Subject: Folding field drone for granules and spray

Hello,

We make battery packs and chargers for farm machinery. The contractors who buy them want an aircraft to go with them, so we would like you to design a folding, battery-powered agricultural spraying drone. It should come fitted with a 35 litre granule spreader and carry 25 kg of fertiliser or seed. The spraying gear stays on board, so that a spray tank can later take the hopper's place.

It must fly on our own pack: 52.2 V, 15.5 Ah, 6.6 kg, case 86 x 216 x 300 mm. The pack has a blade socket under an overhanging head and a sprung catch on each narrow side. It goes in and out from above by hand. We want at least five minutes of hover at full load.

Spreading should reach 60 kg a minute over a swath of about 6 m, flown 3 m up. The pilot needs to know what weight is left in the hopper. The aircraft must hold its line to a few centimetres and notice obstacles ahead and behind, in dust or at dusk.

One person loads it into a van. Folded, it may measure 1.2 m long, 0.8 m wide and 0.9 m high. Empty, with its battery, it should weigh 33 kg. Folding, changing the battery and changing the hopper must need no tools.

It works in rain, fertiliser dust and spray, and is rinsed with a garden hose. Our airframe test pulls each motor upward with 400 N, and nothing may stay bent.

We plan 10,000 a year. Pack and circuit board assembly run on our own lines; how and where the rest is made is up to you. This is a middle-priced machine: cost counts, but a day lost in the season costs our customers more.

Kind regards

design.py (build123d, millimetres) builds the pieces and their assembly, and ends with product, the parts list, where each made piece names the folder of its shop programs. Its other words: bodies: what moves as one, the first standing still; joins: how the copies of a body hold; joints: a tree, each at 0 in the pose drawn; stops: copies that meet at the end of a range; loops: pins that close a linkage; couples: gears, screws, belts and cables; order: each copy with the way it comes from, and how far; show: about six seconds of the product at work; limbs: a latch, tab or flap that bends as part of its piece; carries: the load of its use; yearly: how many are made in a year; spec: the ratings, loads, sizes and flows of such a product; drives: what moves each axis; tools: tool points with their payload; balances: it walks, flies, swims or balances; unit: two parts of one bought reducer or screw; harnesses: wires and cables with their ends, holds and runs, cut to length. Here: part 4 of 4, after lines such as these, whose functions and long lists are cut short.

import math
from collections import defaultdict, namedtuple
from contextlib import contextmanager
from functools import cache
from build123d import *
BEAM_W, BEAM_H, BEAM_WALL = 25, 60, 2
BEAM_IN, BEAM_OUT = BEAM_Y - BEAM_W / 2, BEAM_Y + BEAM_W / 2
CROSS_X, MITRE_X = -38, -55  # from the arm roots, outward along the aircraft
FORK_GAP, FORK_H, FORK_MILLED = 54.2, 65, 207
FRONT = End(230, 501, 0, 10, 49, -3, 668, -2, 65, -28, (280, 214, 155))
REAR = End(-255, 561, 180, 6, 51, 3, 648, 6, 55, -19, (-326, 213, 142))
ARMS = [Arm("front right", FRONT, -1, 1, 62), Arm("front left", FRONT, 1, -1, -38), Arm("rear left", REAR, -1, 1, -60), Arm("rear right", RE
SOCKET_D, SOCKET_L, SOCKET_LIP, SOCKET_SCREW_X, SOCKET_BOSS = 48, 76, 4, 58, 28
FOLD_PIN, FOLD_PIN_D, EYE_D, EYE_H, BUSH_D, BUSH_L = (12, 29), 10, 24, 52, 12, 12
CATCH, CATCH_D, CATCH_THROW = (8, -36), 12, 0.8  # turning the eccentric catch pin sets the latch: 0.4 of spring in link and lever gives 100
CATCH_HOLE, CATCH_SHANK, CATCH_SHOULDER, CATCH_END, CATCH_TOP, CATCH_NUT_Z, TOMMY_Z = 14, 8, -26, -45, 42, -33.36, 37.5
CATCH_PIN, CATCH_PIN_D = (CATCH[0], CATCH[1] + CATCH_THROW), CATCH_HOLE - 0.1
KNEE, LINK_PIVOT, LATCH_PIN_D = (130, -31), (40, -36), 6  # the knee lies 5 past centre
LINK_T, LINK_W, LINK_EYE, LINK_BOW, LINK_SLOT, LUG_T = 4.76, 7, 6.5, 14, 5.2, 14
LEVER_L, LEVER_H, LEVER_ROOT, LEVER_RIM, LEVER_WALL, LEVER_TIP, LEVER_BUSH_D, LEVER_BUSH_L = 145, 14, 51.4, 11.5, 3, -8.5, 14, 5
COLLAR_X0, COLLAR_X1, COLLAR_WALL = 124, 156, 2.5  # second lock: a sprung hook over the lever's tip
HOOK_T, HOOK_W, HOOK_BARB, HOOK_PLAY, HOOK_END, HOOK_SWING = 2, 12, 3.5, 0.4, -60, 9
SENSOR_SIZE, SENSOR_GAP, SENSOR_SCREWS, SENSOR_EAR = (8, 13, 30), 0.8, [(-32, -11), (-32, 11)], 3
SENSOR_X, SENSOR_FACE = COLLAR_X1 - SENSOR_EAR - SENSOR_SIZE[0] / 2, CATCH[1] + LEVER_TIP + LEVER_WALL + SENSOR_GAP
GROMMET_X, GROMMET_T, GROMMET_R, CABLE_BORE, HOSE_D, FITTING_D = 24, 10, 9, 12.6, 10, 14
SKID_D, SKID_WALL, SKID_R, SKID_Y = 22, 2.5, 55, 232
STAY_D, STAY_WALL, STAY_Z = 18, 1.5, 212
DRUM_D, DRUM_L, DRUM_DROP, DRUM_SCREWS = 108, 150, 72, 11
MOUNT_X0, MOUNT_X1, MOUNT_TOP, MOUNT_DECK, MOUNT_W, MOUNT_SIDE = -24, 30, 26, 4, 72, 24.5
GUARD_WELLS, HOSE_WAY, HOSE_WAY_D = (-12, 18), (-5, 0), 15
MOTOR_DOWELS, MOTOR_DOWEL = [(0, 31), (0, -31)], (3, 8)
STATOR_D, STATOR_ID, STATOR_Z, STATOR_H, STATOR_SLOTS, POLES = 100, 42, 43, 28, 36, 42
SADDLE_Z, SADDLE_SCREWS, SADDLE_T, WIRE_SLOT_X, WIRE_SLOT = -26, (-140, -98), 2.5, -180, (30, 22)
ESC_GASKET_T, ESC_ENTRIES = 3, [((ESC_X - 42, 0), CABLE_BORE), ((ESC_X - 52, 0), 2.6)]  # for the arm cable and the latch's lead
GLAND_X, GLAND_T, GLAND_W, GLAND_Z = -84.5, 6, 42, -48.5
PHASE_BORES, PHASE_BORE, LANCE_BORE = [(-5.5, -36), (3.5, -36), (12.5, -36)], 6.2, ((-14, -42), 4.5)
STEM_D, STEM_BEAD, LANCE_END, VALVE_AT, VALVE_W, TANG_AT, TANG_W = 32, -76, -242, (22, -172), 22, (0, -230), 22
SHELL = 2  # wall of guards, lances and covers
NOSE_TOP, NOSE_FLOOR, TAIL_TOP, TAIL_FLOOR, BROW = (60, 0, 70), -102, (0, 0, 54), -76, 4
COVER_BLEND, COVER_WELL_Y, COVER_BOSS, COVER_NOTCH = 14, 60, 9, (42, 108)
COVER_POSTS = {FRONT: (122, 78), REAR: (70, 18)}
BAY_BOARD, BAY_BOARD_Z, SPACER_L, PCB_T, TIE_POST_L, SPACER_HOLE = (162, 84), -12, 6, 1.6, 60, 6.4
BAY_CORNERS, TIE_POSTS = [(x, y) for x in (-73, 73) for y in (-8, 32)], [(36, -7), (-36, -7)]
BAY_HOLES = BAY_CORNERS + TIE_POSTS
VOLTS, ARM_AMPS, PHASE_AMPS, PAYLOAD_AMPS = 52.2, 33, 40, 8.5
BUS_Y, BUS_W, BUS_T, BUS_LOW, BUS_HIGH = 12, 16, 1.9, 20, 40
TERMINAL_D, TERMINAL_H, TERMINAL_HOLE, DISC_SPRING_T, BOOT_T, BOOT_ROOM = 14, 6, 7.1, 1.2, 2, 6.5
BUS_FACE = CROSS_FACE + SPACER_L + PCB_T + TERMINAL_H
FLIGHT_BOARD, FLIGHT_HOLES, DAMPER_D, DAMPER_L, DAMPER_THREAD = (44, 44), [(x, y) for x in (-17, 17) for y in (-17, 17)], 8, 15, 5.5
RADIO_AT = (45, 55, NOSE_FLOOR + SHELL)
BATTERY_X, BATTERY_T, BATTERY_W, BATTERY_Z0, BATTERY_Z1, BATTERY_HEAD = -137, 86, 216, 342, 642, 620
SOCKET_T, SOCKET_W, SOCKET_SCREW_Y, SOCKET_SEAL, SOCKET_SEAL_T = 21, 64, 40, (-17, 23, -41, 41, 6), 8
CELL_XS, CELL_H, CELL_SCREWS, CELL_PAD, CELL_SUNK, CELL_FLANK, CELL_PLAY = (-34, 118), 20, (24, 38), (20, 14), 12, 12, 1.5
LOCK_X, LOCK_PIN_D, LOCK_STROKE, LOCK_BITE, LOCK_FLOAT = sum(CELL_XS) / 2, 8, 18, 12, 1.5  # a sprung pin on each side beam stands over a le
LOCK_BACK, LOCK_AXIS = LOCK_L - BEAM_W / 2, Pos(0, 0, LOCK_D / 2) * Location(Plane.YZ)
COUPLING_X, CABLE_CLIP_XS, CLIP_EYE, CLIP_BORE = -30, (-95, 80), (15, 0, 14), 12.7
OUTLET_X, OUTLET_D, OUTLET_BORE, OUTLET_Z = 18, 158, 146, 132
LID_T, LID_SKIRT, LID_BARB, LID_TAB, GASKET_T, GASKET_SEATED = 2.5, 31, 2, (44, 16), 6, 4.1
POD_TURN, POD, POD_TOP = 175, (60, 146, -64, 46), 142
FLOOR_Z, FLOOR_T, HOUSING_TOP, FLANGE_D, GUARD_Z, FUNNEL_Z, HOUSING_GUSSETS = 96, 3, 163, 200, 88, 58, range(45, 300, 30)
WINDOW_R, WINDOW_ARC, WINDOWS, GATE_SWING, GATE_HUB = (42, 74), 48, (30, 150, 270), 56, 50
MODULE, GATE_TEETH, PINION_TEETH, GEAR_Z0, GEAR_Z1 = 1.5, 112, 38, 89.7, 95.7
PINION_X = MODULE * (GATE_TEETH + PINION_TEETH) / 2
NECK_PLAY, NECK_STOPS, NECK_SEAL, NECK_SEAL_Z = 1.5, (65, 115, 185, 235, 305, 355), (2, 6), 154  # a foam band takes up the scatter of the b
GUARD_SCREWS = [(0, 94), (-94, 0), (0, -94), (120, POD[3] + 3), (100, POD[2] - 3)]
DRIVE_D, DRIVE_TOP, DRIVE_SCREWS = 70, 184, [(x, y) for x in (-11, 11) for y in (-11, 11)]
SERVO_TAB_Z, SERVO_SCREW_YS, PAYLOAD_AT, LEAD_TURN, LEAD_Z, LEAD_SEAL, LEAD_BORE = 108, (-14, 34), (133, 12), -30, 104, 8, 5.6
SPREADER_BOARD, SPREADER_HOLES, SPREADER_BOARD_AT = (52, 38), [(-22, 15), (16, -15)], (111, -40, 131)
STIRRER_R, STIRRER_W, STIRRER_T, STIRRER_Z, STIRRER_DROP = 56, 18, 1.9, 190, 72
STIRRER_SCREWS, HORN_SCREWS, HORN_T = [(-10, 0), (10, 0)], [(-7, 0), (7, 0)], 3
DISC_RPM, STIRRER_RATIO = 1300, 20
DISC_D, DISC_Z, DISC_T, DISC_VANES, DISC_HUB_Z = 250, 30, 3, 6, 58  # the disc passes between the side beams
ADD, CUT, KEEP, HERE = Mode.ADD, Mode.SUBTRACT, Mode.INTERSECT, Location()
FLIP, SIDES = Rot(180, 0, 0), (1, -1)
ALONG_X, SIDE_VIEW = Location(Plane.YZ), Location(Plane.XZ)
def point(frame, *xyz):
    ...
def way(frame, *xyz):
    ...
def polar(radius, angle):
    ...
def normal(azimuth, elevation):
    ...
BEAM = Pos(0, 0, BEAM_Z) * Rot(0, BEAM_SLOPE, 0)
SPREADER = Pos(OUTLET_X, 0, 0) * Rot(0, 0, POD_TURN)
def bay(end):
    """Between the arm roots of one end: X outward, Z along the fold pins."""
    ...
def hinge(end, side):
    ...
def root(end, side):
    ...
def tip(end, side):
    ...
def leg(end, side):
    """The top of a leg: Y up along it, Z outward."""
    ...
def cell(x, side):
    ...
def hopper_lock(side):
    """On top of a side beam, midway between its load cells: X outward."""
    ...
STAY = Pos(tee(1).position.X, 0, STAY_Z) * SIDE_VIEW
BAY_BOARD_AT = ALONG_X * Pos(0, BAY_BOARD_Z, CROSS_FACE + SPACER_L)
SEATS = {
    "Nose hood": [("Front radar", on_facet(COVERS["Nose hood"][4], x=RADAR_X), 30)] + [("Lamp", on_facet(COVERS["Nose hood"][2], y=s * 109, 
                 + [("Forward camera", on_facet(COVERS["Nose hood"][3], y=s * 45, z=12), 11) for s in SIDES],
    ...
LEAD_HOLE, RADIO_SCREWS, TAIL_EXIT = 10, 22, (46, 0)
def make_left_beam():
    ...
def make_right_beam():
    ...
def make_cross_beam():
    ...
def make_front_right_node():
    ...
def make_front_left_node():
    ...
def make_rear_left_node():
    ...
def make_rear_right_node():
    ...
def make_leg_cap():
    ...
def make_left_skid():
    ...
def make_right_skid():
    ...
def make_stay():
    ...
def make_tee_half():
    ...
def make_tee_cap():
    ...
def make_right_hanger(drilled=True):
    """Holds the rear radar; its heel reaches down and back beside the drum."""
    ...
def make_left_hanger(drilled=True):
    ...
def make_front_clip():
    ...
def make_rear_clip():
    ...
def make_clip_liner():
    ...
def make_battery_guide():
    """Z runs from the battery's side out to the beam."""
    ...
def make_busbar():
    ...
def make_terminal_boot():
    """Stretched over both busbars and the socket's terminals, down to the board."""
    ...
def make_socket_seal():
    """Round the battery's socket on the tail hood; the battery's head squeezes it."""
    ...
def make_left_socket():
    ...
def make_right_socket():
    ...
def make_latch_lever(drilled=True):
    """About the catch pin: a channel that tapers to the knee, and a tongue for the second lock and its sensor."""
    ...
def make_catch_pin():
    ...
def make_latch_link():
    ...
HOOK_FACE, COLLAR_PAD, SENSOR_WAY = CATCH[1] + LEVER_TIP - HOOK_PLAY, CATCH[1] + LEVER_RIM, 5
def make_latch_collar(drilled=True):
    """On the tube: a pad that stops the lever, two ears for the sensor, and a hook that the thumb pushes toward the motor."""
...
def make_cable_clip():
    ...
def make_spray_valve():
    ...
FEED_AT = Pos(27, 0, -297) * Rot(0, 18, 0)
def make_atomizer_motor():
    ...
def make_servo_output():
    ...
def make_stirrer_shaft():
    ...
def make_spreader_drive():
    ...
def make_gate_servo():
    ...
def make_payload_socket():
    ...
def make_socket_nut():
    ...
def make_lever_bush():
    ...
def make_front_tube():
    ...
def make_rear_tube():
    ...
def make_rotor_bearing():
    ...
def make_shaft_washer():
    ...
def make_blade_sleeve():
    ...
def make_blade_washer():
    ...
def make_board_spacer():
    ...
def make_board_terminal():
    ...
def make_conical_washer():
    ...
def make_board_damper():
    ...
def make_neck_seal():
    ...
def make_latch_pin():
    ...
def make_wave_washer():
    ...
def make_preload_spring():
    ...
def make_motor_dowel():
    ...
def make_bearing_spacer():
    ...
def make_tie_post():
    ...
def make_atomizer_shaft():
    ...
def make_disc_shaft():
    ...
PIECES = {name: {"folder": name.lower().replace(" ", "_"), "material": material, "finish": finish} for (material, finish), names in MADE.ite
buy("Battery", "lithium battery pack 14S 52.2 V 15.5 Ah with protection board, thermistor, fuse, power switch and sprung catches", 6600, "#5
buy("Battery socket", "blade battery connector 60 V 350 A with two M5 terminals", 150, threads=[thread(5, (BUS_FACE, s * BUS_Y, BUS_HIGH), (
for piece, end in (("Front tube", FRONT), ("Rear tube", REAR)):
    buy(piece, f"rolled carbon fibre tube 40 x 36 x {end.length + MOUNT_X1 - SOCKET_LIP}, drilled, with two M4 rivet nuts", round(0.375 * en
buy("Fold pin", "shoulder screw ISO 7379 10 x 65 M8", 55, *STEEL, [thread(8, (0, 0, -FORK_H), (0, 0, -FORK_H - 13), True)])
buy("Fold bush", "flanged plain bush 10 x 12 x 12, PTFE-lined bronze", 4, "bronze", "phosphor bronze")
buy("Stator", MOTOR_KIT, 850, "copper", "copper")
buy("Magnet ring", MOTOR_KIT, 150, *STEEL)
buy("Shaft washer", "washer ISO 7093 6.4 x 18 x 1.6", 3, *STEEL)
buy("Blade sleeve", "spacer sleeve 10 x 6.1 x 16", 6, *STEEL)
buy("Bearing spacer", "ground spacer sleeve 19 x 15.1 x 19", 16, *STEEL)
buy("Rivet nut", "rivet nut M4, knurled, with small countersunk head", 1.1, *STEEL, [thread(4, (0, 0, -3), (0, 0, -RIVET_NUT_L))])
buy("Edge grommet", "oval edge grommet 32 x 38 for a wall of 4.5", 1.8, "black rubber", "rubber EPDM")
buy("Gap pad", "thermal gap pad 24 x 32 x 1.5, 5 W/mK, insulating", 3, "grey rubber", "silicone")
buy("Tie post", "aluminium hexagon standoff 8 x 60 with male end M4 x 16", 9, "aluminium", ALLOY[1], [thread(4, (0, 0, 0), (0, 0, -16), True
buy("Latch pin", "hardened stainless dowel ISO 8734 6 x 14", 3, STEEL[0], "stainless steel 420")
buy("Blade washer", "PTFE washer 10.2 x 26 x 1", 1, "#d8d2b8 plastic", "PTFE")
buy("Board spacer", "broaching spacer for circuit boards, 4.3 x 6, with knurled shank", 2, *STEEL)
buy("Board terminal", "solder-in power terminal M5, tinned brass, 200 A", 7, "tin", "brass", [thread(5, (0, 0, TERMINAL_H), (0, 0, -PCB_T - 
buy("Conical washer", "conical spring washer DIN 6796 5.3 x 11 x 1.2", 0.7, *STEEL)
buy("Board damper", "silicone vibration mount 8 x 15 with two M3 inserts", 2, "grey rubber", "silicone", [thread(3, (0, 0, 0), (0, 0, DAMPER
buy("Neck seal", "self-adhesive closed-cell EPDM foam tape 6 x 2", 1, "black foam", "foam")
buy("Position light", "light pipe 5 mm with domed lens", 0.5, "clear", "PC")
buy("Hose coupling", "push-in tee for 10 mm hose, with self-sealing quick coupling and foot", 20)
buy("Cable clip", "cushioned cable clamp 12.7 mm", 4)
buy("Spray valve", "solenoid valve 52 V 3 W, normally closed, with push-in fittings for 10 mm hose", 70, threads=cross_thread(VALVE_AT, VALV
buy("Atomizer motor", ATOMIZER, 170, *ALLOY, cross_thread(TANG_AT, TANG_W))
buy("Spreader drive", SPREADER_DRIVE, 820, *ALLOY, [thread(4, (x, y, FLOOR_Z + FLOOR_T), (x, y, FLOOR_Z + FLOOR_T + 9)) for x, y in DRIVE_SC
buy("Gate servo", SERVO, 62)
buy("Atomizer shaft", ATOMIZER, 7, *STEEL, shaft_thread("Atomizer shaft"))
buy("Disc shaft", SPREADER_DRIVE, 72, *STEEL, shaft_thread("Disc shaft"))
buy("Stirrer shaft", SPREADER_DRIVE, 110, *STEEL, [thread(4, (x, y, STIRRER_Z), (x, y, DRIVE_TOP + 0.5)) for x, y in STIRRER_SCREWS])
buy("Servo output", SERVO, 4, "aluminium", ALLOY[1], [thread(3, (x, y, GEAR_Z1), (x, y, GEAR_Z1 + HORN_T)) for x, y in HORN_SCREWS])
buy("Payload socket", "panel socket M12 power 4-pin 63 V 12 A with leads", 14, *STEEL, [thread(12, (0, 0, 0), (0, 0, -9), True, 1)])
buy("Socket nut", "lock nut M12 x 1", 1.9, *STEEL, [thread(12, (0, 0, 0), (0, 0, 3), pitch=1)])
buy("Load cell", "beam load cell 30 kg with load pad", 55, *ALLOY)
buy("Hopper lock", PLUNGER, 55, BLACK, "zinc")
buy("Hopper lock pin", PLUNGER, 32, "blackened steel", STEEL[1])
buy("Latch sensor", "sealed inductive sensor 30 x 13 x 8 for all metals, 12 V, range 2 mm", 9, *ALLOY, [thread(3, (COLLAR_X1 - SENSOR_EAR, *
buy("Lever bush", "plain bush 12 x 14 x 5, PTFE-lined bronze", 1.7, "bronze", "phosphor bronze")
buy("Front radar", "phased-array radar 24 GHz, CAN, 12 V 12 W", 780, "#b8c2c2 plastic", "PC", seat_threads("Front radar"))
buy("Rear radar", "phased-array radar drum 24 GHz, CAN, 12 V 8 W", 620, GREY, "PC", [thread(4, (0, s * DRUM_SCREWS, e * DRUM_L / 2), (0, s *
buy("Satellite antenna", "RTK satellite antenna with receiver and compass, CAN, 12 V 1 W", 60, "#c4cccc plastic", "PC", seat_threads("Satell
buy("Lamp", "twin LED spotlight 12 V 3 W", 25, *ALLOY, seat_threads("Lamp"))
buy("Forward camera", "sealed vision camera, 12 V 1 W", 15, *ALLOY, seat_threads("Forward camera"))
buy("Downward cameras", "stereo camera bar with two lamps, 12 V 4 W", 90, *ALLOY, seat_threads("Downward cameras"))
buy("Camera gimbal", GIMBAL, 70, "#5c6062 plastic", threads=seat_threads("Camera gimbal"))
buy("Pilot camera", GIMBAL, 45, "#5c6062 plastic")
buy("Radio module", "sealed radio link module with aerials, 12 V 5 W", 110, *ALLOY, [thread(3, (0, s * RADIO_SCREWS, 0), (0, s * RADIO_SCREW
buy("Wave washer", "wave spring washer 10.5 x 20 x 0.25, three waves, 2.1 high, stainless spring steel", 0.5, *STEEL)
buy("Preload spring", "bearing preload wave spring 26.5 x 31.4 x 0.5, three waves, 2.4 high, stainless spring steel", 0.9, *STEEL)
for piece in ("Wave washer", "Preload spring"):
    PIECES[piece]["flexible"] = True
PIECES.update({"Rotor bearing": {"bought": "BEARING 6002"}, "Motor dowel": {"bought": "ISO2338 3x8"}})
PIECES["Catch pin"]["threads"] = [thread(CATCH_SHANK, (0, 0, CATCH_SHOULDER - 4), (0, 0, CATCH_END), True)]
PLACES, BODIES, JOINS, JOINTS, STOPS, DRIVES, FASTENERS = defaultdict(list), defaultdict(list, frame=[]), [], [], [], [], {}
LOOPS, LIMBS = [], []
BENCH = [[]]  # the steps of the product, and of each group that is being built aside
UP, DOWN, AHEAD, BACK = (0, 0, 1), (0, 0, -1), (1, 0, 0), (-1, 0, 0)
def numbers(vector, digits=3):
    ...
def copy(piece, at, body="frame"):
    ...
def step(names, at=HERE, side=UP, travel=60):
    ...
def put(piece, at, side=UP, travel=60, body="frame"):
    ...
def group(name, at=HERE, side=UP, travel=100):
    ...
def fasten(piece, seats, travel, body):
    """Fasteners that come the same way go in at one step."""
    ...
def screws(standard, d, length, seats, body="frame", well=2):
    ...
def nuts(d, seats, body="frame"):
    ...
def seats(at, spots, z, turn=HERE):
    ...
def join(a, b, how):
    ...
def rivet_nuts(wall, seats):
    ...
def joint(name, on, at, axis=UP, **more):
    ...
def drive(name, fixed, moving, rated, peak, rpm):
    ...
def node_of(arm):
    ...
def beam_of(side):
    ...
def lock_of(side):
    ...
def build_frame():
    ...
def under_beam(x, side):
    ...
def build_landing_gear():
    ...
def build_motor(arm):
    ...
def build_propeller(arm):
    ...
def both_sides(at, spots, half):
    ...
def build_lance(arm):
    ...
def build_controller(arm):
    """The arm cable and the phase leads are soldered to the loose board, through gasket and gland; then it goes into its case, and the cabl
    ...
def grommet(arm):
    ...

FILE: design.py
def build_arm(arm):
    end, side = arm.end, arm.side
    fold, latch, knee, hook = (f"{arm.name} {part}" for part in ("fold", "lever", "link", "hook"))
    at, square, over = tip(end, side), hinge(end, side), HERE if side > 0 else FLIP
    pin_at, catch_at = (square * Pos(x, side * y, 0) for x, y in (FOLD_PIN, CATCH_PIN))
    lever_at, knee_at, link_at = (square * over * Pos(*spot, 0) for spot in (CATCH, KNEE, LINK_PIVOT))
    with group(arm.name + " arm", square, AHEAD):
        tube = put("Front tube" if end is FRONT else "Rear tube", at, body=fold)
        socket = join(put("Left socket" if side * end.cone < 0 else "Right socket", root(end, side) * over, BACK, 90, fold), tube, "glue")
        screws("ISO7380", 5, 10, [root(end, side) * turn * Pos(SOCKET_SCREW_X, 0, SOCKET_BOSS) for turn in (HERE, FLIP)], fold)
        for turn in (HERE, FLIP):
            join(put("Fold bush", pin_at * turn * Pos(0, 0, EYE_H / 2), UP, 20, fold), socket, "press")
        collar = join(put("Latch collar", root(end, side) * over, AHEAD, end.length - 80, fold), tube, "glue")
        put("Latch sensor", root(end, side) * over, BACK, 20, fold)
        screws("ISO7380", 3, 8, seats(root(end, side) * over * ALONG_X, SENSOR_SCREWS, COLLAR_X1), fold)
        mount = join(put("Motor mount", at, AHEAD, 70, fold), tube, "glue")
        for pin in fasten("Motor dowel", seats(at, MOTOR_DOWELS, MOUNT_TOP - MOUNT_DECK), 10, fold):
            join(pin, mount, "press")
        build_motor(arm)
        build_lance(arm)
        build_controller(arm)
        join(put("Arm grommet", grommet(arm), DOWN, 40, fold), tube, "press")
        for piece, comes in (("Right guard", (0, -1, 0)), ("Left guard", (0, 1, 0))):
            put(piece, at, comes, 70, fold)
        screws("ISO7380", 4, 8, both_sides(at, [(x, 0) for x in GUARD_WELLS], MOUNT_SIDE + SHELL), fold)
        with group(arm.name + " latch", lever_at, BACK, 60):
            lever = put("Latch lever", lever_at, body=latch)
            for turn in (HERE, FLIP):
                join(put("Lever bush", lever_at * turn * Pos(0, 0, LEVER_ROOT / 2 - 0.7 - LEVER_BUSH_L), UP, 10, latch), lever, "press")
            put("Latch link", knee_at * Pos(0, 0, -LINK_T / 2), (0, 1, 0), 30, knee)
            join(put("Latch pin", knee_at * Pos(0, 0, -LEVER_H / 2), UP, 20, latch), lever, "press")  # both dowels are pressed flush, against a flat anvil
        BENCH[-1][-1] = {"put": [f"@{arm.name} latch"], "path": [numbers(way(lever_at, -4, 0, 0)), numbers(way(lever_at, 0, -40, 0))]}
        join(put("Latch pin", link_at * Pos(0, 0, -LUG_T / 2), UP, 20, fold), socket, "press")
    corner, number = node_of(arm) + "-1", ARMS.index(arm) + 1
    put("Fold pin", pin_at * Pos(0, 0, FORK_H / 2), UP, 85)
    nuts(8, [pin_at * Pos(0, 0, -FORK_H / 2) * FLIP])
    put("Catch pin", catch_at * Rot(0, 0, 90 - 90 * side), UP, 90)
    nuts(8, [catch_at * Pos(0, 0, CATCH_NUT_Z) * FLIP])
    # With the hook pushed aside the lever is lifted; as the knee opens the arm folds, and folded its clip holds it
    joint(latch, "frame", lever_at, DOWN)
    joint(knee, latch, knee_at, DOWN, range=[0, knee_swing(end)], holds_by=[collar, lever], after=ready_to_fold(arm))
    joint(fold, "frame", pin_at, (0, 0, side))
    LOOPS.append({"between": [knee, fold], "at": numbers(link_at.position), "axis": numbers(way(link_at, *UP), 6)})
    LIMBS.append({"name": hook, "of": collar, "box": [[COLLAR_X1 - HOOK_T - HOOK_BARB - 0.5, HOOK_END - 1, -HOOK_W / 2 - 0.5], [COLLAR_X1 + 1, COLLAR_PAD - 1.5, HOOK_W / 2 + 0.5]],
                  "at": numbers(point(root(end, side) * over, COLLAR_X1 - HOOK_T / 2, COLLAR_PAD - 1.5, 0)), "axis": numbers(way(root(end, side) * over, *UP), 6), "range": [0, HOOK_SWING]})
    STOPS.extend([{"joint": knee, "at": 0, "between": [lever, collar]}, {"joint": knee, "at": knee_swing(end), "between": [tube, f"Clip liner-{number}"]}])


def knee_swing(end):
    """How far the link turns in the lever, from past centre until the arm lies in its clip."""
    lever, link, pin = math.dist(CATCH, KNEE), math.dist(KNEE, LINK_PIVOT), Vector(*FOLD_PIN)
    swung = pin + (Vector(*LINK_PIVOT) - pin).rotate(Axis.Z, 180 - end.azimuth)
    spans = (math.dist(CATCH, LINK_PIVOT), (swung - Vector(*CATCH)).length)
    return round(sum(math.degrees(math.acos((lever ** 2 + link ** 2 - span ** 2) / (2 * lever * link))) for span in spans), 2)


def ready_to_fold(arm):
    """Second lock open and blades laid along the tube; a rear arm folds after the front arm of its side."""
    pose = {f"{arm.name} hook": HOOK_SWING, f"{arm.name} rotor": 90 - arm.blades, f"{arm.name} blade 1": 90, f"{arm.name} blade 2": -90}
    if arm.end is REAR:
        first = next(a for a in ARMS if a.end is FRONT and a.side == -arm.side)
        pose = {**ready_to_fold(first), f"{first.name} link": knee_swing(FRONT), **pose}
    return pose


def build_power_board(at, bars):
    """The busbars are screwed to brass terminals, so that no contact is clamped through the laminate."""
    for terminal in fasten("Board terminal", seats(at, BUS_PADS, PCB_T), 10, "frame"):
        join(terminal, "Power board-1", "solder")
    fasten("Busbar", bars, 20, "frame")
    bus_screws(bars, BUS_LOW)


def bus_screws(bars, level):
    fasten("Conical washer", [bar * Pos(0, level, BUS_T) for bar in bars], 10, "frame")  # captive on its screw
    screws("ISO7380", 5, 10, [bar * Pos(0, level, BUS_T + DISC_SPRING_T) for bar in bars])


def build_hub_board(at):
    """The flight board floats on four dampers in front of the hub board, which the cross beam keeps stiff."""
    fasten("Board damper", seats(at, FLIGHT_HOLES, PCB_T), 10, "frame")
    screws("ISO7380", 3, 6, seats(at, FLIGHT_HOLES, 0, FLIP))
    put("Flight board", at * Pos(0, 0, PCB_T + DAMPER_L))
    screws("ISO7380", 3, 6, seats(at, FLIGHT_HOLES, DAMPER_L + 2 * PCB_T))


def build_boards():
    bus = bay(REAR) * ALONG_X * Pos(0, 0, BUS_FACE)
    bars = [bus * Pos(s * BUS_Y, 0, 0) for s in SIDES]
    socket = put("Battery socket", bay(REAR))
    screws("ISO7380", 4, 12, seats(bay(REAR), [(CROSS_X, s * SOCKET_SCREW_Y) for s in SIDES], BEAM_H / 2 + 4))
    for end, piece in ((REAR, "Power board"), (FRONT, "Hub board")):
        at = bay(end) * BAY_BOARD_AT
        with group(piece.lower(), at):
            plate = put(piece, at)
            for spacer in step([copy("Board spacer", seat) for seat in seats(at, BAY_HOLES, -SPACER_L)], at, DOWN, 10):
                join(spacer, plate, "press")
            if end is REAR:
                build_power_board(at, bars)
            else:
                build_hub_board(at)
        screws("ISO7380", 4, 16, seats(at, BAY_CORNERS, PCB_T))
        fasten("Tie post", seats(at, TIE_POSTS, PCB_T), 20, "frame")
    bus_screws(bars, BUS_HIGH)
    join(put("Terminal boot", bus, UP, 30), socket, "glue")


CAMERA_AT = bay(FRONT) * SEATS["Nose tub"][1][1] * Pos(0, 0, GIMBAL_DROP)


def build_cover(name):
    end, up, on_beam, at_seam = cover_plan(name)
    at = bay(end)
    with group(name.lower(), at, normal(0, up * 87), 110):
        put(name, at)
        for piece, seat, half in SEATS[name]:
            step([copy(piece, at * seat)] + ([copy("Pilot camera", at * seat, "camera tilt")] if piece == "Camera gimbal" else []), at * seat)
            screws("ISO7380", 3, 8, seats(at * seat, [(-half, 0), (half, 0)], -SHELL, FLIP))
        if name == "Nose tub":
            put("Radio module", at * Pos(RADIO_AT), UP, 110)
            screws("ISO7380", 3, 8, seats(at * Pos(RADIO_AT), [(0, s * RADIO_SCREWS) for s in SIDES], -SHELL, FLIP))
    screws("ISO7380", 4, 12, seats(at, on_beam, up * (BEAM_H / 2 + SHELL), HERE if up > 0 else FLIP), well=55)
    if up > 0:
        screws("TAPPING", 4.2, 13, seats(at, at_seam, COVER_BOSS + SHELL), well=55)


def build_spreader():
    at, pinion = SPREADER, SPREADER * Pos(PINION_X, 0, 0)
    with group("spreader", at, DOWN, 80):
        housing = put("Spreader housing", at)
        join(put("Neck seal", at * Pos(0, 0, NECK_SEAL_Z), UP, 20), housing, "glue")
        step([copy("Spreader drive", at), copy("Disc shaft", at, "disc"), copy("Stirrer shaft", at, "stirrer")], at, UP, 140)
        screws("ISO7380", 4, 10, seats(at, DRIVE_SCREWS, FLOOR_Z, FLIP))
        put("Stirrer", at * Pos(0, 0, STIRRER_Z), UP, 90, "stirrer")
        screws("ISO7380", 4, 6, seats(at, STIRRER_SCREWS, STIRRER_Z + STIRRER_T), "stirrer")
        join(put("Lead seal", at * LEAD_SEAL_AT, (0, -1, 0), 30), housing, "glue")
        step([copy("Gate servo", pinion), copy("Servo output", pinion, "gate servo")], at, DOWN)
        screws("TAPPING", 2.9, 9.5, seats(at, SERVO_POSTS, SERVO_TAB_Z - 2.5, FLIP))
        put("Spreader board", at * Pos(SPREADER_BOARD_AT) * FLIP)
        screws("TAPPING", 2.9, 9.5, seats(at, SPREADER_POSTS, SPREADER_BOARD_AT[2] - PCB_T, FLIP))
        put("Payload socket", at * Pos(*PAYLOAD_AT, POD_TOP))
        put("Socket nut", at * Pos(*PAYLOAD_AT, POD_TOP - FLOOR_T) * Rot(180, 0, 30))
        put("Gate", at, DOWN, 70, "gate")
        put("Gate pinion", pinion, DOWN, 20, "gate servo")
        screws("ISO7380", 3, 6, seats(pinion, HORN_SCREWS, GEAR_Z1 - HORN_T, FLIP), "gate servo")
        put("Spreader guard", at, DOWN)
        screws("TAPPING", 2.9, 9.5, seats(at, GUARD_SCREWS, GUARD_Z - FLOOR_T, FLIP))
        put("Spreader disc", at, DOWN, 40, "disc")
        screws("ISO7380", 5, 12, seats(at, [(0, 0)], DISC_Z + DISC_T + 4, FLIP), "disc")


def build_payload():
    """Hopper and spreader go in and lift out as one, with the battery out and both locks' pins drawn."""
    at, pinion = SPREADER, SPREADER * Pos(PINION_X, 0, 0)
    with group("hopper", HERE, UP, 700):
        hopper = put("Hopper", HERE)
        rivet_nuts(hopper, [at * seat for seat in neck_screws(OUTLET_D / 2)])
        build_spreader()
        screws("ISO7380", 4, 12, [at * seat for seat in neck_screws(HOUSING_SCREW_R + 0.05)])
    BENCH[-1][-1]["aside"] = {f"Hopper lock pin-{k + 1}": [0, side * LOCK_STROKE, 0] for k, side in enumerate(SIDES)}
    JOINS.extend([hopper, f"Load cell-{k + 1}", "rests"] for k in range(4))
    with group("lid"):
        lid = put("Lid", HERE)
        put("Lid gasket", Pos(0, 0, LID_Z - GASKET_T), DOWN)
    join(lid, hopper, "snap")
    battery = put("Battery", HERE, UP, 320)
    JOINS.extend([battery, f"Battery guide-{k}", "snap"] for k in (1, 2))
    joint("disc", "frame", at * Pos(0, 0, FLOOR_Z))
    joint("stirrer", "frame", at * Pos(0, 0, DRIVE_TOP))
    joint("gate servo", "frame", pinion * Pos(0, 0, GEAR_Z1), range=[-SERVO_SWING, 0])
    joint("gate", "frame", at * Pos(0, 0, GEAR_Z1))
    for k, side in enumerate(SIDES):  # its spring keeps each pin in; pulled and given a quarter turn, the knob stays out and leaves both hands for the hopper
        lock = [f"Hopper lock pin-{k + 1}", f"Hopper lock-{k + 1}"]
        joint(lock_of(side), "frame", hopper_lock(side) * LOCK_AXIS, type="slide", range=[0, LOCK_STROKE], holds_by=lock)
        STOPS.extend({"joint": lock_of(side), "at": travel, "between": lock} for travel in (0, LOCK_STROKE))
    drive("disc", "Spreader drive-1", "Disc shaft-1", 2.9, 5, DISC_RPM)  # 72 kg of granules a minute take 2.6 N m
    drive("gate servo", "Gate servo-1", "Servo output-1", 0.8, 1.2, 55)


SERVO_SWING = round(GATE_SWING * GATE_TEETH / PINION_TEETH)
build_frame()
build_landing_gear()
build_boards()
for each in ARMS:
    build_arm(each)
for each in ("Nose tub", "Tail tub", "Nose hood", "Tail hood"):
    build_cover(each)
join(put("Socket seal", bay(REAR) * SOCKET_UP * Pos(0, 0, point(SOCKET_UP.inverse(), *TAIL_TOP).Z), UP, 40), "Tail hood-1", "glue")
joint("camera tilt", "frame", CAMERA_AT, AHEAD, range=[-10, 70])
drive("camera tilt", "Camera gimbal-1", "Pilot camera-1", 0.03, 0.06, 15)
build_payload()
for each in ARMS:
    build_propeller(each)


# ======== Wiring
# VBAT   52.2 V, 135 A in loaded hover: battery (its own fuse and power switch, which stops all drives) > socket > busbars > power board > two trunks > hub board
# VPAY   52.2 V, fuse 10 A: power board > payload cable > spreader board          VLANCE 52.2 V, fuse 2 A: controller board > atomizer and valve
# Each 12 V branch has a converter of its own, which limits at 1.5 A (its leads bear 2.7) and has a fuse at its inlet, so that a short in one leaves the others up:
#   power board: +12V_RADAR rear radar; +12V_TAIL antennas and the board's own logic
#   hub board:   +12V_RADAR front radar; +12V_LAMP lamps; +12V_CAMERA cameras and gimbal, through the radio module; +12V_NOSE radio and the board's own logic
# +12V_FLIGHT: flight board alone, through two diodes from +12V_NOSE and, by the left trunk, from +12V_TAIL; either one keeps it up
# +12V   1 A on each controller board (gate drivers; latch sensor behind 470 ohm) and on the spreader board (servo); +3V3 from a regulator on each board
# Rotor motors: bridge on the controller board (three shunts; it limits at 100 A and trips at 150 A), phase leads, bullets, motor leads. Each has its own screened throttle line
#   from the flight board, the rear ones by the right trunk; CAN at 250 kbit/s repeats the command and brings back current, heat and the latch's state.
# Atomizers and valves: controller board, lance leads. Disc motor and gate servo: spreader board. Load cells: the board of their bay. Lamps: switch on the hub board.
HARNESSES = []
LEFT, RIGHT = (0, 1, 0), (0, -1, 0)
CAN_CORES, SIGNAL_CABLE = [("CANH", "yellow"), ("CANL", "green")], {"kind": "2x2x0.14 screened twisted pair cable", "d": 4}
FLIGHT_PINS = ["+12V_FLIGHT", "CANH", "CANL", "TX", "RX", *(f"THROTTLE{k + 1}" for k in range(4)), "GND"]
RADIO_PINS = ["+12V_CAMERA", "GND", "TX", "RX", "+12V_NOSE", "GND"]


def spot(at, *xyz):
    return numbers(point(at, *xyz), 2)


def spots(at, side, *points):
    return [spot(at, x, side * y, z) for x, y, z in points]


def heading(at, xyz):
    return numbers(way(at, *xyz).normalized())


def lead(on, at, xyz, out, by="lead", row=None, **more):
    return {"on": on, "by": by, "at": spot(at, *xyz), "out": heading(at, out), **({"row": heading(at, row)} if row else {}), **more}


def plug(board_copy, reference, **more):
    return {"board": board_copy, "ref": f"J{reference}", **more}


def hold(at, xyz, along, **how):
    return {**how, "at": spot(at, *xyz), "along": heading(at, along)}


def harness(name, after, ends, runs, **more):
    HARNESSES.append({"name": name, "after": after, "ends": ends, "runs": runs, **more})


def cable(name, after, a, b, route, kind, d, cores=(), amps=0, holds=None):
    """One cable or hose from end a to end b; its cores go pin to pin, and the first and the last carry the current."""
    inside = {"cores": [[net, str(k + 1), str(k + 1), colour, amps if k in (0, len(cores) - 1) else 0.01] for k, (net, colour) in enumerate(cores)]} if cores else {"amps": amps} if amps else {}
    harness(name, after, {"a": a, "b": b}, [["a", *route, "b"]], holds=holds or {}, cables=[{"kind": kind, "d": d, "from": "a", "to": "b", **inside}])


def hose(name, after, a, b, route, colour="white", holds=None):
    cable(name, after, a, b, route, f"{colour} PU hose 10x7", HOSE_D, holds=holds)


def bay_board(end):
    return "Hub board-1" if end is FRONT else "Power board-1"


def bus_cores(rail):
    return [(rail, "red"), *CAN_CORES, ("GND", "black")]


def signal_cable(a, b, cores, skip=0):
    return [{**SIGNAL_CABLE, "from": a, "to": b, "cores": [[net, str(k + 1), str(k + 1 + skip), colour, 0.2] for k, (net, colour) in enumerate(cores)]}]


def throttle(end, side):
    return f"THROTTLE{1 + (side < 0) + 2 * (end is REAR)}"


def link_cores(side):
    """The two pairs in a trunk, from the power board to the hub board."""
    if side > 0:
        return [("+12V_TAIL", "red"), ("RETURN>GND", "black"), *CAN_CORES]
    return [(throttle(REAR, 1), "white"), ("RETURN>GND", "black"), (throttle(REAR, -1), "blue"), ("RETURN>GND", "brown")]


def power_pair(plus, minus):
    return [["VBAT", *plus, "8 mm2 silicone red", ARM_AMPS], ["GND", *minus, "8 mm2 silicone black", ARM_AMPS]]


def wire_arm(arm):
    end, side, k, title = arm.end, arm.side, ARMS.index(arm) + 1, arm.name.capitalize()
    at, room, second = tip(end, side), bay(end), side < 0
    controller, gasket, gland, ring, hung = (f"{piece}-{k}" for piece in ("Controller board", "Controller gasket", "Controller gland", "Arm grommet", "Catch pin"))
    tie_post, valve, lance = f"Tie post-{1 + second + 2 * (end is FRONT)}", f"Spray valve-{k}", f"@{arm.name} lance"
    cable_entry, lead_entry = (hold(at, (*centre, SADDLE_Z - ESC_GASKET_T / 2), UP, by=gasket, after=gasket) for centre, _ in ESC_ENTRIES)
    in_gland = lambda centre, **more: hold(at, (GLAND_X + GLAND_T / 2, *centre), AHEAD, by=gland, **more)
    harness(title + " arm cable", controller,
            {"power": plug(bay_board(end), 1 + second, after=hung), "bus": plug(bay_board(end), 3 + second, after=hung), "pads": plug(controller, 1, out=heading(at, UP))},
            [["pads", 20, "entry"], {"via": ["entry", end.length - 182, *spots(at, side, (-215, 4, 5)), "tube", 292, *spots(room, side, (-8, 140, 4), (40, 106, 4), (76, 76, -2)), "fork"], "cover": "braid"},
             ["fork", 30, "power"], ["fork", 52 if second else 55, "bus"]],
            holds={"entry": cable_entry, "tube": hold(grommet(arm), (GROMMET_R, 0, GROMMET_T / 2), DOWN, by=ring, after=ring), "fork": hold(room, (39, side * 38, -9), (-1, -side * 0.2, 0), tie=tie_post, after=hung)},
            wires=power_pair(("power.2", "pads.1"), ("power.1", "pads.2")), cables=signal_cable("bus", "pads", [*CAN_CORES, (throttle(end, side) + ">THROTTLE", "white"), ("GND>RETURN", "black")], 2))
    for n, (phase, colour) in enumerate(zip("UVW", ("blue", "yellow", "orange"))):  # 8 mm gold bullets with solder cups for 10 mm2
        x, y = polar(43, 153 - 12 * n)
        bullet = lambda out, mate: {"by": "bullet 8", "mm2": 10, "at": spot(at, x, y, 8), "out": heading(at, out), "mates": f"{title} {mate} lead {phase}.b", "body": arm.name + " fold", "after": f"@{arm.name} controller"}
        wire = [[phase, "a.1", "b.1", f"AWG8 silicone {colour}", PHASE_AMPS]]
        harness(f"{title} motor lead {phase}", f"@{arm.name} motor", {"a": lead(f"Stator-{k}", at, (x, y, STATOR_Z - 3), DOWN), "b": bullet(UP, "phase")}, [["a", 18, "b"]], wires=wire)
        harness(f"{title} phase lead {phase}", controller, {"a": plug(controller, 4 + n, out=heading(at, (1, 0, 1))), "b": bullet(DOWN, "motor")}, [["a", 36, "gland", 67 + 4 * n, "b"]],
                holds={"gland": in_gland(PHASE_BORES[n], after=gland)}, wires=wire)
    harness(title + " lance leads", lance,
            {"plug": plug(controller, 2, fitted_in_place=True, after=controller), "motor": lead(f"Atomizer motor-{k}", at, (-4, 0, TANG_AT[1] + 8), UP), "valve": lead(valve, at, (VALVE_AT[0] - 16, 0, VALVE_AT[1]), BACK)},
            [{"via": ["plug", 17, "gland", 175, *spots(at, 1, (-50, -8, -38), (-24, 0, -36), (-10, 0, -52)), "stem"], "cover": "sleeve"}, ["stem", 90, "motor"], ["stem", 50, "valve"]],
            holds={"gland": in_gland(LANCE_BORE[0], after=gland), "stem": hold(at, (-11, 0, -135), DOWN)},
            wires=[[net, f"plug.{n + 1}", pin, f"AWG24 silicone {colour}", amps] for n, (net, pin, colour, amps) in
                   enumerate((("VLANCE", "motor.1", "red", 1.2), ("GND", "motor.2", "black", 1.2), ("SPIN", "motor.3", "white", 0.01), ("VLANCE", "valve.1", "orange", 0.06), ("VALVE", "valve.2", "blue", 0.06)))])
    beam, towards = side if end is FRONT else -side, -side
    hose(title + " arm hose", lance, lead(valve, at, VALVE_IN, UP, "fitting"), lead(f"Hose coupling-{1 + (beam < 0)}", under_beam(COUPLING_X, beam), (26 * towards, 20, 7), (towards, 0, 0), "fitting", after=hung),
         [end.length + 107, *spots(at, side, (4, 0, -70), (*HOSE_WAY, -21), (-18, 0, 3), (-45, -2, 11), (-185, -10, 6)), "tube", 330 if end is FRONT else 280, *spots(room, side, (-48, 174, -6), (-90, 180, -45), (-140, 178, -45 if end is FRONT else -78))],
         holds={"tube": hold(grommet(arm), (-GROMMET_R, 0, GROMMET_T / 2), DOWN, by=ring, after=ring)})
    hose(title + " feed hose", lance, lead(valve, at, VALVE_OUT, DOWN, "fitting"), lead(f"Atomizer motor-{k}", at * FEED_AT, (0, 0, 16), UP, "fitting"), [69], "clear")
    collar = PLACES["Latch collar"][k - 1]
    cable(title + " latch lead", f"Latch sensor-{k}", lead(f"Latch sensor-{k}", collar, (SENSOR_X, SENSOR_FACE + SENSOR_SIZE[1], 0), LEFT), plug(controller, 3, fitted_in_place=True, after=controller),
          [end.length - 311, spot(collar, SENSOR_X + 18, -9, 0), *spots(at, side, (-300, -4, -13), (-212, -2, -13)), "entry", 14],
          "3x0.08 flex cable", 2.6, [("VLATCH", "brown"), ("LATCH", "black"), ("GND", "blue")], 0.02, {"entry": lead_entry})


def wire_side(side):
    """The trunk under one side beam, and the leads of its two load cells."""
    title, second = "Left" if side > 0 else "Right", side < 0
    corner = [(50, 85, -46), (5, 116, -45), (-50, 120, -45)]
    ends = {"rear": plug("Power board-1", 6 - second), "front": plug("Hub board-1", 5 + second), "link out": plug("Power board-1", 8 - second), "link in": plug("Hub board-1", 7 + second)}
    holds = {f"clip {n + 1}": hold(under_beam(x, side), CLIP_EYE, (-side, 0, 0), by=f"Cable clip-{n + 1 + 2 * second}") for n, x in enumerate(CABLE_CLIP_XS)}
    holds |= {"rear fork": hold(bay(REAR), (42, -54 * side, -43), (1, -0.8 * side, 0)), "front fork": hold(bay(FRONT), (42, 54 * side, -43), (-1, -0.8 * side, 0))}
    middle = [*spots(bay(REAR), -side, *corner), "clip 1", 179, "clip 2", 290, *spots(bay(FRONT), side, *corner[::-1])]
    runs = [{"via": ["rear fork", 280 if second else 250, *middle, "front fork"], "cover": "braid"}, ["rear", 33, "rear fork"], ["link out", 56, "rear fork"], ["front fork", 33, "front"], ["front fork", 56, "link in"]]
    harness(title + " trunk", "@hub board", ends, runs, holds=holds, wires=power_pair(("rear.2", "front.2"), ("rear.1", "front.1")), cables=signal_cable("link out", "link in", link_cores(side)))
    for n, (x, end, hand, tape_x) in enumerate(zip(CELL_XS, (REAR, FRONT), (-side, side), (-175, 160))):
        cores = [("+3V3", "red"), (f"CELLP{hand < 0:d}", "green"), (f"CELLN{hand < 0:d}", "white"), ("GND", "black")]
        start = ((CELL_SCREWS[1] + 8, 6 * side, 4), AHEAD) if end is REAR else ((10, 10 * side, 4), (-2, side, 0))
        over = spots(BEAM, side, (-105, BEAM_IN - 4, 31), (-138, BEAM_IN - 3, 28)) if end is REAR else []
        cable(f"{title} {'rear' if end is REAR else 'front'} cell lead", "@hub board", lead(f"Load cell-{n + 1 + 2 * second}", cell(x, side), *start), plug(bay_board(end), 9 + (hand < 0)),
              [105 if end is REAR else 56, *over, "tape", 150 if end is REAR else 193, *spots(bay(end), hand, (-68, 118, -15), (-45, 106, -36), (0, 92, -34))], "4x0.08 flex cable", 2.8, cores, 0.01,
              {"tape": hold(BEAM, (tape_x, side * (BEAM_IN - 1.5), 24), (math.copysign(1, tape_x), 0, -0.3), by="tape", on=beam_of(side) + "-1")})


def wire_bays():
    nose, tail, hub, power = bay(FRONT), bay(REAR), "Hub board-1", "Power board-1"
    bus = lambda rail, amps: ("4x0.14 flex cable", 3.4, bus_cores(rail), amps)
    behind = lambda piece, n=1: lead(f"{piece}-{n}", PLACES[piece][n - 1], (0, 0, 0), DOWN)
    cable("Front radar lead", "@nose tub", behind("Front radar"), plug(hub, 13), [165, spot(nose, 66, 0, 5), spot(nose, 25, 0, 14)], *bus("+12V_RADAR", 1))
    harness("Flight leads", "Flight board-1", {"a": plug("Flight board-1", 1), "b": plug(hub, 12)}, [["a", 60, spot(nose, 22, 0, -37), "b"]],
            wires=[[net, f"a.{n + 1}", f"b.{n + 1}", "AWG28 silicone " + ("red" if n == 0 else "black"), 0.15] for n, net in enumerate(FLIGHT_PINS)])
    cable("Radio cable", "@nose tub", lead("Radio module-1", nose * Pos(RADIO_AT), (12, -32, 9), RIGHT), plug(hub, 11), [135, spot(nose, 58, -22, -86), spot(nose, 36, -26, -62)],
          "6x0.14 flex cable", 4.5, list(zip(RADIO_PINS, ("red", "brown", "white", "blue", "orange", "black"))), 0.75)
    cameras = [("Forward camera", 1, 205, (135, 48, -35)), ("Forward camera", 2, 230, (140, 10, -30)), ("Downward cameras", 1, 105, (118, 25, -72)), ("Camera gimbal", 1, 80, (92, 18, -76))]
    for n, (piece, number, length, through) in enumerate(cameras):
        socket = lead("Radio module-1", nose * Pos(RADIO_AT), (25, 21 - 13 * n, 9), AHEAD, "JST SH 6", LEFT, keyed="numbered sleeves")
        cable(f"{piece} {number} lead", "@nose tub" if piece == "Forward camera" else "Radio module-1", behind(piece, number), socket, [length, spot(nose, *through)], "ready-made camera cable", 2.6, amps=0.3)
    for n, side in enumerate(SIDES):
        cable(f"Lamp {n + 1} lead", "@nose tub", behind("Lamp", n + 1), plug(hub, 14 + n, keyed="white housing"), [215, *spots(nose, side, (110, 48, 10), (50, 44, 26))], "2x0.14 flex cable", 2.8, [("+12V_LAMP", "red"), ("LAMP", "black")], 0.25)
        cable(f"Antenna {n + 1} lead", "@tail tub", behind("Satellite antenna", n + 1), plug(power, 14 + n), [135, *spots(tail, side, (24, 88, 22), (36, 56, 20))], *bus("+12V_TAIL", 0.1))
    way_out = lambda off, side, z, along: hold(tail, (COVER_POSTS[REAR][0] - off, side * (COVER_POSTS[REAR][1] - 1), z), along, tie="Tail tub-1")
    down, flank = leg(REAR, 1), -SKID_D / 2 - 2
    cable("Rear radar lead", "@tail tub", lead("Rear radar-1", STAY * Pos(0, -DRUM_DROP, 0), (22, 14, DRUM_L / 2), UP), plug(power, 13),
          [92, "stay", 100, [-284, -172, 226], "low", 172, "high", 215, spot(tail, 25, 60, TAIL_FLOOR - 28), spot(tail, TAIL_EXIT[0] + 4, 16, TAIL_FLOOR), "exit", 95, spot(tail, 36, 14, -24)], *bus("+12V_RADAR", 0.7),
          {"stay": hold(STAY, (STAY_D / 2 + 2, 0, 130), UP, tie="Stay-1"), "exit": way_out(10, 1, -42, UP), **{name: hold(down, (0, y, flank), LEFT, tie="Right skid-1") for name, y in (("low", -270), ("high", -100))}})
    cable("Payload cable", "@hopper", plug(power, 12, after="@tail tub"), lead("Payload socket-1", SPREADER, (*PAYLOAD_AT, POD_TOP + 13), UP, "M12 power 4"),
          [82, spot(tail, 36, -12, -34), "exit", 215, spot(tail, TAIL_EXIT[0] + 7, -14, TAIL_FLOOR), "guide", 230, [-160, 60, 280]], "4x1 flex cable", 7, bus_cores("VPAY"), PAYLOAD_AMPS,
          {"exit": {**way_out(12, -1, -60, (-0.15, 0, -1)), "after": "@tail tub"}, "guide": hold(HERE, (BATTERY_X - BATTERY_T / 2 - 7.6, BATTERY_W / 2 - 10, BATTERY_Z0 + 25), DOWN, by="tape", on="Battery guide-1")})

def wire_spreader():
    at, board_copy = SPREADER, "Spreader board-1"
    loose = lambda *nets: [[net, f"a.{n + 1}", f"b.{n + 1}", f"{size} silicone {colour}", amps] for n, (net, size, colour, amps) in enumerate(nets)]
    plus, minus = ("VBAT", "AWG18", "red", PAYLOAD_AMPS), ("GND", "AWG18", "black", PAYLOAD_AMPS)
    harness("Payload socket leads", "Socket nut-1", {"a": lead("Payload socket-1", at, (*PAYLOAD_AT, POD_TOP - 9), DOWN), "b": plug(board_copy, 1, keyed="red housing", fitted_in_place=True)}, [["a", 76, spot(at, 133, -16, 104), "b"]],
            wires=loose(plus, ("CANH", "AWG22", "yellow", 0.05), ("CANL", "AWG22", "green", 0.05), minus))
    way_out = at * Rot(0, 0, LEAD_TURN)
    harness("Disc motor leads", "Socket nut-1", {"a": lead("Spreader drive-1", way_out, (DRIVE_D / 2, 0, LEAD_Z), AHEAD), "b": plug(board_copy, 2, fitted_in_place=True)},
            [{"via": ["a", 53, "seal", 56, "b"], "cover": "sleeve"}], holds={"seal": hold(at * LEAD_SEAL_AT, (0, 0, LEAD_SEAL / 2), UP, by="Lead seal-1")}, wires=loose(plus, ("SPEED", "AWG22", "white", 0.01), ("TACHO", "AWG22", "blue", 0.01), minus))
    harness("Servo lead", "Spreader board-1", {"a": lead("Gate servo-1", at, (PINION_X + 6, -10, GEAR_Z1 + 6), RIGHT), "b": plug(board_copy, 3)}, [["a", 36, "b"]],
            wires=loose(("+12V", "AWG26", "red", 0.5), ("SERVO", "AWG26", "white", 0.01), ("GND", "AWG26", "black", 0.5)))


for each in ARMS:
    wire_arm(each)
for each in SIDES:
    wire_side(each)
wire_bays()
wire_spreader()


def copies(name, piece):
    return [place * piece for place in PLACES[name]]


def fasteners(name):
    make, *sizes = FASTENERS[name]
    return copies(name, make(*sizes))


if __name__ == "__main__":
    assembly = Compound(children=[
        *copies("Cross beam", make_cross_beam()),  # Cross beam
        *copies("Rivet nut", make_rivet_nut()),  # Rivet nut
        *copies("Rear left node", make_rear_left_node()),  # Rear left node
        *copies("Edge grommet", make_edge_grommet()),  # Edge grommet
        *copies("Rear right node", make_rear_right_node()),  # Rear right node
        *copies("Left beam", make_left_beam()),  # Left beam
        *copies("Right beam", make_right_beam()),  # Right beam
        *copies("Front right node", make_front_right_node()),  # Front right node
        *copies("Front left node", make_front_left_node()),  # Front left node
        *copies("Battery guide", make_battery_guide()),  # Battery guide
        *copies("Load cell", make_load_cell()),  # Load cell
        *copies("Hopper lock", make_hopper_lock()),  # Hopper lock
        *copies("Hopper lock pin", make_hopper_lock_pin()),  # Hopper lock pin
        *copies("Hose coupling", make_hose_coupling()),  # Hose coupling
        *copies("Cable clip", make_cable_clip()),  # Cable clip
        *copies("Front clip", make_front_clip()),  # Front clip
        *copies("Clip liner", make_clip_liner()),  # Clip liner
        *copies("Latch sensor", make_latch_sensor()),  # Latch sensor
        *copies("Latch collar", make_latch_collar()),  # Latch collar
        *copies("Lever bush", make_lever_bush()),  # Lever bush
        *copies("Rear clip", make_rear_clip()),  # Rear clip
        *copies("Left skid", make_left_skid()),  # Left skid
        *copies("Leg cap", make_leg_cap()),  # Leg cap
        *copies("Right skid", make_right_skid()),  # Right skid
        *copies("Stay", make_stay()),  # Stay
        *copies("Right hanger", make_right_hanger()),  # Right hanger
        *copies("Left hanger", make_left_hanger()),  # Left hanger
        *copies("Rear radar", make_rear_radar()),  # Rear radar
        *copies("Tee half", make_tee_half()),  # Tee half
        *copies("Tee cap", make_tee_cap()),  # Tee cap
        *copies("Battery socket", make_battery_socket()),  # Battery socket
        *copies("Board spacer", make_board_spacer()),  # Board spacer
        *copies("Power board", make_power_board()),  # Power board
        *copies("Busbar", make_busbar()),  # Busbar
        *copies("Board terminal", make_board_terminal()),  # Board terminal
        *copies("Conical washer", make_conical_washer()),  # Conical washer
        *copies("Terminal boot", make_terminal_boot()),  # Terminal boot
        *copies("Board damper", make_board_damper()),  # Board damper
        *copies("Tie post", make_tie_post()),  # Tie post
        *copies("Hub board", make_hub_board()),  # Hub board
        *copies("Front tube", make_front_tube()),  # Front tube
        *copies("Arm grommet", make_arm_grommet()),  # Arm grommet
        *copies("Right socket", make_right_socket()),  # Right socket
        *copies("Fold bush", make_fold_bush()),  # Fold bush
        *copies("Motor mount", make_motor_mount()),  # Motor mount
        *copies("Motor dowel", make_motor_dowel()),  # Motor dowel
        *copies("Preload spring", make_preload_spring()),  # Preload spring
        *copies("Motor base", make_motor_base()),  # Motor base
        *copies("Rotor bearing", make_rotor_bearing()),  # Rotor bearing
        *copies("Bearing spacer", make_bearing_spacer()),  # Bearing spacer
        *copies("Stator", make_stator()),  # Stator
        *copies("Rotor cap", make_rotor_cap()),  # Rotor cap
        *copies("Rotor shaft", make_rotor_shaft()),  # Rotor shaft
        *copies("Rotor yoke", make_rotor_yoke()),  # Rotor yoke
        *copies("Magnet ring", make_magnet_ring()),  # Magnet ring
        *copies("Shaft washer", make_shaft_washer()),  # Shaft washer
        *copies("Motor fan", make_motor_fan()),  # Motor fan
        *copies("Controller saddle", make_controller_saddle()),  # Controller saddle
        *copies("Controller case", make_controller_case()),  # Controller case
        *copies("Gap pad", make_gap_pad()),  # Gap pad
        *copies("Controller board", make_controller_board()),  # Controller board
        *copies("Position light", make_position_light()),  # Position light
        *copies("Controller gland", make_controller_gland()),  # Controller gland
        *copies("Controller gasket", make_controller_gasket()),  # Controller gasket
        *copies("Atomizer motor", make_atomizer_motor()),  # Atomizer motor
        *copies("Atomizer shaft", make_atomizer_shaft()),  # Atomizer shaft
        *copies("Spray disc", make_spray_disc()),  # Spray disc
        *copies("Right lance", make_right_lance()),  # Right lance
        *copies("Spray valve", make_spray_valve()),  # Spray valve
        *copies("Left lance", make_left_lance()),  # Left lance
        *copies("Right guard", make_right_guard()),  # Right guard
        *copies("Left guard", make_left_guard()),  # Left guard
        *copies("Fold pin", make_fold_pin()),  # Fold pin
        *copies("Catch pin", make_catch_pin()),  # Catch pin
        *copies("Latch lever", make_latch_lever()),  # Latch lever
        *copies("Latch link", make_latch_link()),  # Latch link
        *copies("Latch pin", make_latch_pin()),  # Latch pin
        *copies("Left socket", make_left_socket()),  # Left socket
        *copies("Rear tube", make_rear_tube()),  # Rear tube
        *copies("Nose tub", make_nose_tub()),  # Nose tub
        *copies("Downward cameras", make_downward_cameras()),  # Downward cameras
        *copies("Camera gimbal", make_camera_gimbal()),  # Camera gimbal
        *copies("Pilot camera", make_pilot_camera()),  # Pilot camera
        *copies("Flight board", make_flight_board()),  # Flight board
        *copies("Radio module", make_radio_module()),  # Radio module
        *copies("Tail tub", make_tail_tub()),  # Tail tub
        *copies("Nose hood", make_nose_hood()),  # Nose hood
        *copies("Front radar", make_front_radar()),  # Front radar
        *copies("Lamp", make_lamp()),  # Lamp
        *copies("Forward camera", make_forward_camera()),  # Forward camera
        *copies("Tail hood", make_tail_hood()),  # Tail hood
        *copies("Socket seal", make_socket_seal()),  # Socket seal
        *copies("Satellite antenna", make_satellite_antenna()),  # Satellite antenna
        *copies("Hopper", make_hopper()),  # Hopper
        *copies("Neck seal", make_neck_seal()),  # Neck seal
        *copies("Spreader housing", make_spreader_housing()),  # Spreader housing
        *copies("Spreader drive", make_spreader_drive()),  # Spreader drive
        *copies("Disc shaft", make_disc_shaft()),  # Disc shaft
        *copies("Stirrer shaft", make_stirrer_shaft()),  # Stirrer shaft
        *copies("Stirrer", make_stirrer()),  # Stirrer
        *copies("Lead seal", make_lead_seal()),  # Lead seal
        *copies("Gate servo", make_gate_servo()),  # Gate servo
        *copies("Servo output", make_servo_output()),  # Servo output
        *copies("Spreader board", make_spreader_board()),  # Spreader board
        *copies("Payload socket", make_payload_socket()),  # Payload socket
        *copies("Socket nut", make_socket_nut()),  # Socket nut
        *copies("Gate", make_gate()),  # Gate
        *copies("Gate pinion", make_gate_pinion()),  # Gate pinion
        *copies("Spreader guard", make_spreader_guard()),  # Spreader guard
        *copies("Spreader disc", make_spreader_disc()),  # Spreader disc
        *copies("Lid", make_lid()),  # Lid
        *copies("Lid gasket", make_lid_gasket()),  # Lid gasket
        *copies("Battery", make_battery()),  # Battery
        *copies("Blade clamp", make_blade_clamp()),  # Blade clamp
        *copies("Blade sleeve", make_blade_sleeve()),  # Blade sleeve
        *copies("Blade washer", make_blade_washer()),  # Blade washer
        *copies("CCW blade", make_ccw_blade()),  # CCW blade
        *copies("Wave washer", make_wave_washer()),  # Wave washer
        *copies("CW blade", make_cw_blade()),  # CW blade
        *fasteners("Button screw M5x35"),  # Button screw M5x35
        *fasteners("Lock nut M5"),  # Lock nut M5
        *fasteners("Button screw M4x12"),  # Button screw M4x12
        *fasteners("Button screw M4x16"),  # Button screw M4x16
        *fasteners("Button screw M5x12"),  # Button screw M5x12
        *fasteners("Button screw M4x35"),  # Button screw M4x35
        *fasteners("Lock nut M4"),  # Lock nut M4
        *fasteners("Button screw M4x40"),  # Button screw M4x40
        *fasteners("Button screw M5x10"),  # Button screw M5x10
        *fasteners("Button screw M6x12"),  # Button screw M6x12
        *fasteners("Button screw M3x8"),  # Button screw M3x8
        *fasteners("Cap screw M5x14"),  # Cap screw M5x14
        *fasteners("Tapping screw 2.9x9.5"),  # Tapping screw 2.9x9.5
        *fasteners("Button screw M4x8"),  # Button screw M4x8
        *fasteners("Lock nut M8"),  # Lock nut M8
        *fasteners("Tapping screw 4.2x13"),  # Tapping screw 4.2x13
        *fasteners("Button screw M4x10"),  # Button screw M4x10
        *fasteners("Button screw M4x6"),  # Button screw M4x6
        *fasteners("Button screw M3x6"),  # Button screw M3x6
        *fasteners("Button screw M6x35"),  # Button screw M6x35
        *fasteners("Lock nut M6"),  # Lock nut M6
    ])


def running(turns, disc=0):
    return {**{f"{arm.name} rotor": 360 * turns * arm.sense for arm in ARMS}, "disc": 360 * disc}


product = {
    "name": "Agricultural quadcopter with granule spreader",
    "yearly": 10000,
    "pieces": PIECES,
    "bodies": dict(BODIES),
    "joins": JOINS,
    "joints": JOINTS,
    "stops": STOPS,
    "loops": LOOPS,
    "limbs": LIMBS,
    "couples": [{"follows": "gate", "drive": "gate servo", "ratio": -PINION_TEETH / GATE_TEETH, "between": ["Gate-1", "Gate pinion-1"]},
                {"follows": "stirrer", "drive": "disc", "ratio": 1 / STIRRER_RATIO, "between": ["Stirrer shaft-1", "Disc shaft-1"], "unit": True}],
    "drives": DRIVES,
    "tools": [{"on": "Hopper-1", "at": [OUTLET_X, 0, 470], "payload_kg": 25}],
    "carries": [{"on": ["Hopper-1"], "newtons": 245}],
    "balances": True,
    "harnesses": HARNESSES,
    "order": BENCH[0],
    "show": [{"move": {"gate servo": -SERVO_SWING}, "seconds": 0.5},
             {"move": {**running(2), "camera tilt": 60}, "seconds": 1.5, "steady": True},
             {"move": {**running(4, 2), "gate servo": 0}, "seconds": 1, "steady": True},
             {"move": {**running(8, 8), **{f"{arm.name} atomizer": 2160 for arm in ARMS}}, "seconds": 2, "steady": True},
             {"move": {**running(10, 10), "gate servo": -SERVO_SWING, "camera tilt": 0}, "seconds": 1, "steady": True}],
    "spec": {"grams": 33000, "size": [None, None, 780], "volts": VOLTS,  # 58 kg at take-off less 25 kg of granules
             "loads": [{"on": "Motor base-1", "newtons": 400, "way": UP}],
             "flows": [{"of": "granules", "in": [OUTLET_X, 0, 260], "out": numbers(point(SPREADER, *polar(sum(WINDOW_R) / 2, WINDOWS[0]), FUNNEL_Z + 15)), "open": {"gate servo": 0}, "shut": {"gate servo": -SERVO_SWING}, "bore": 25}]},
}
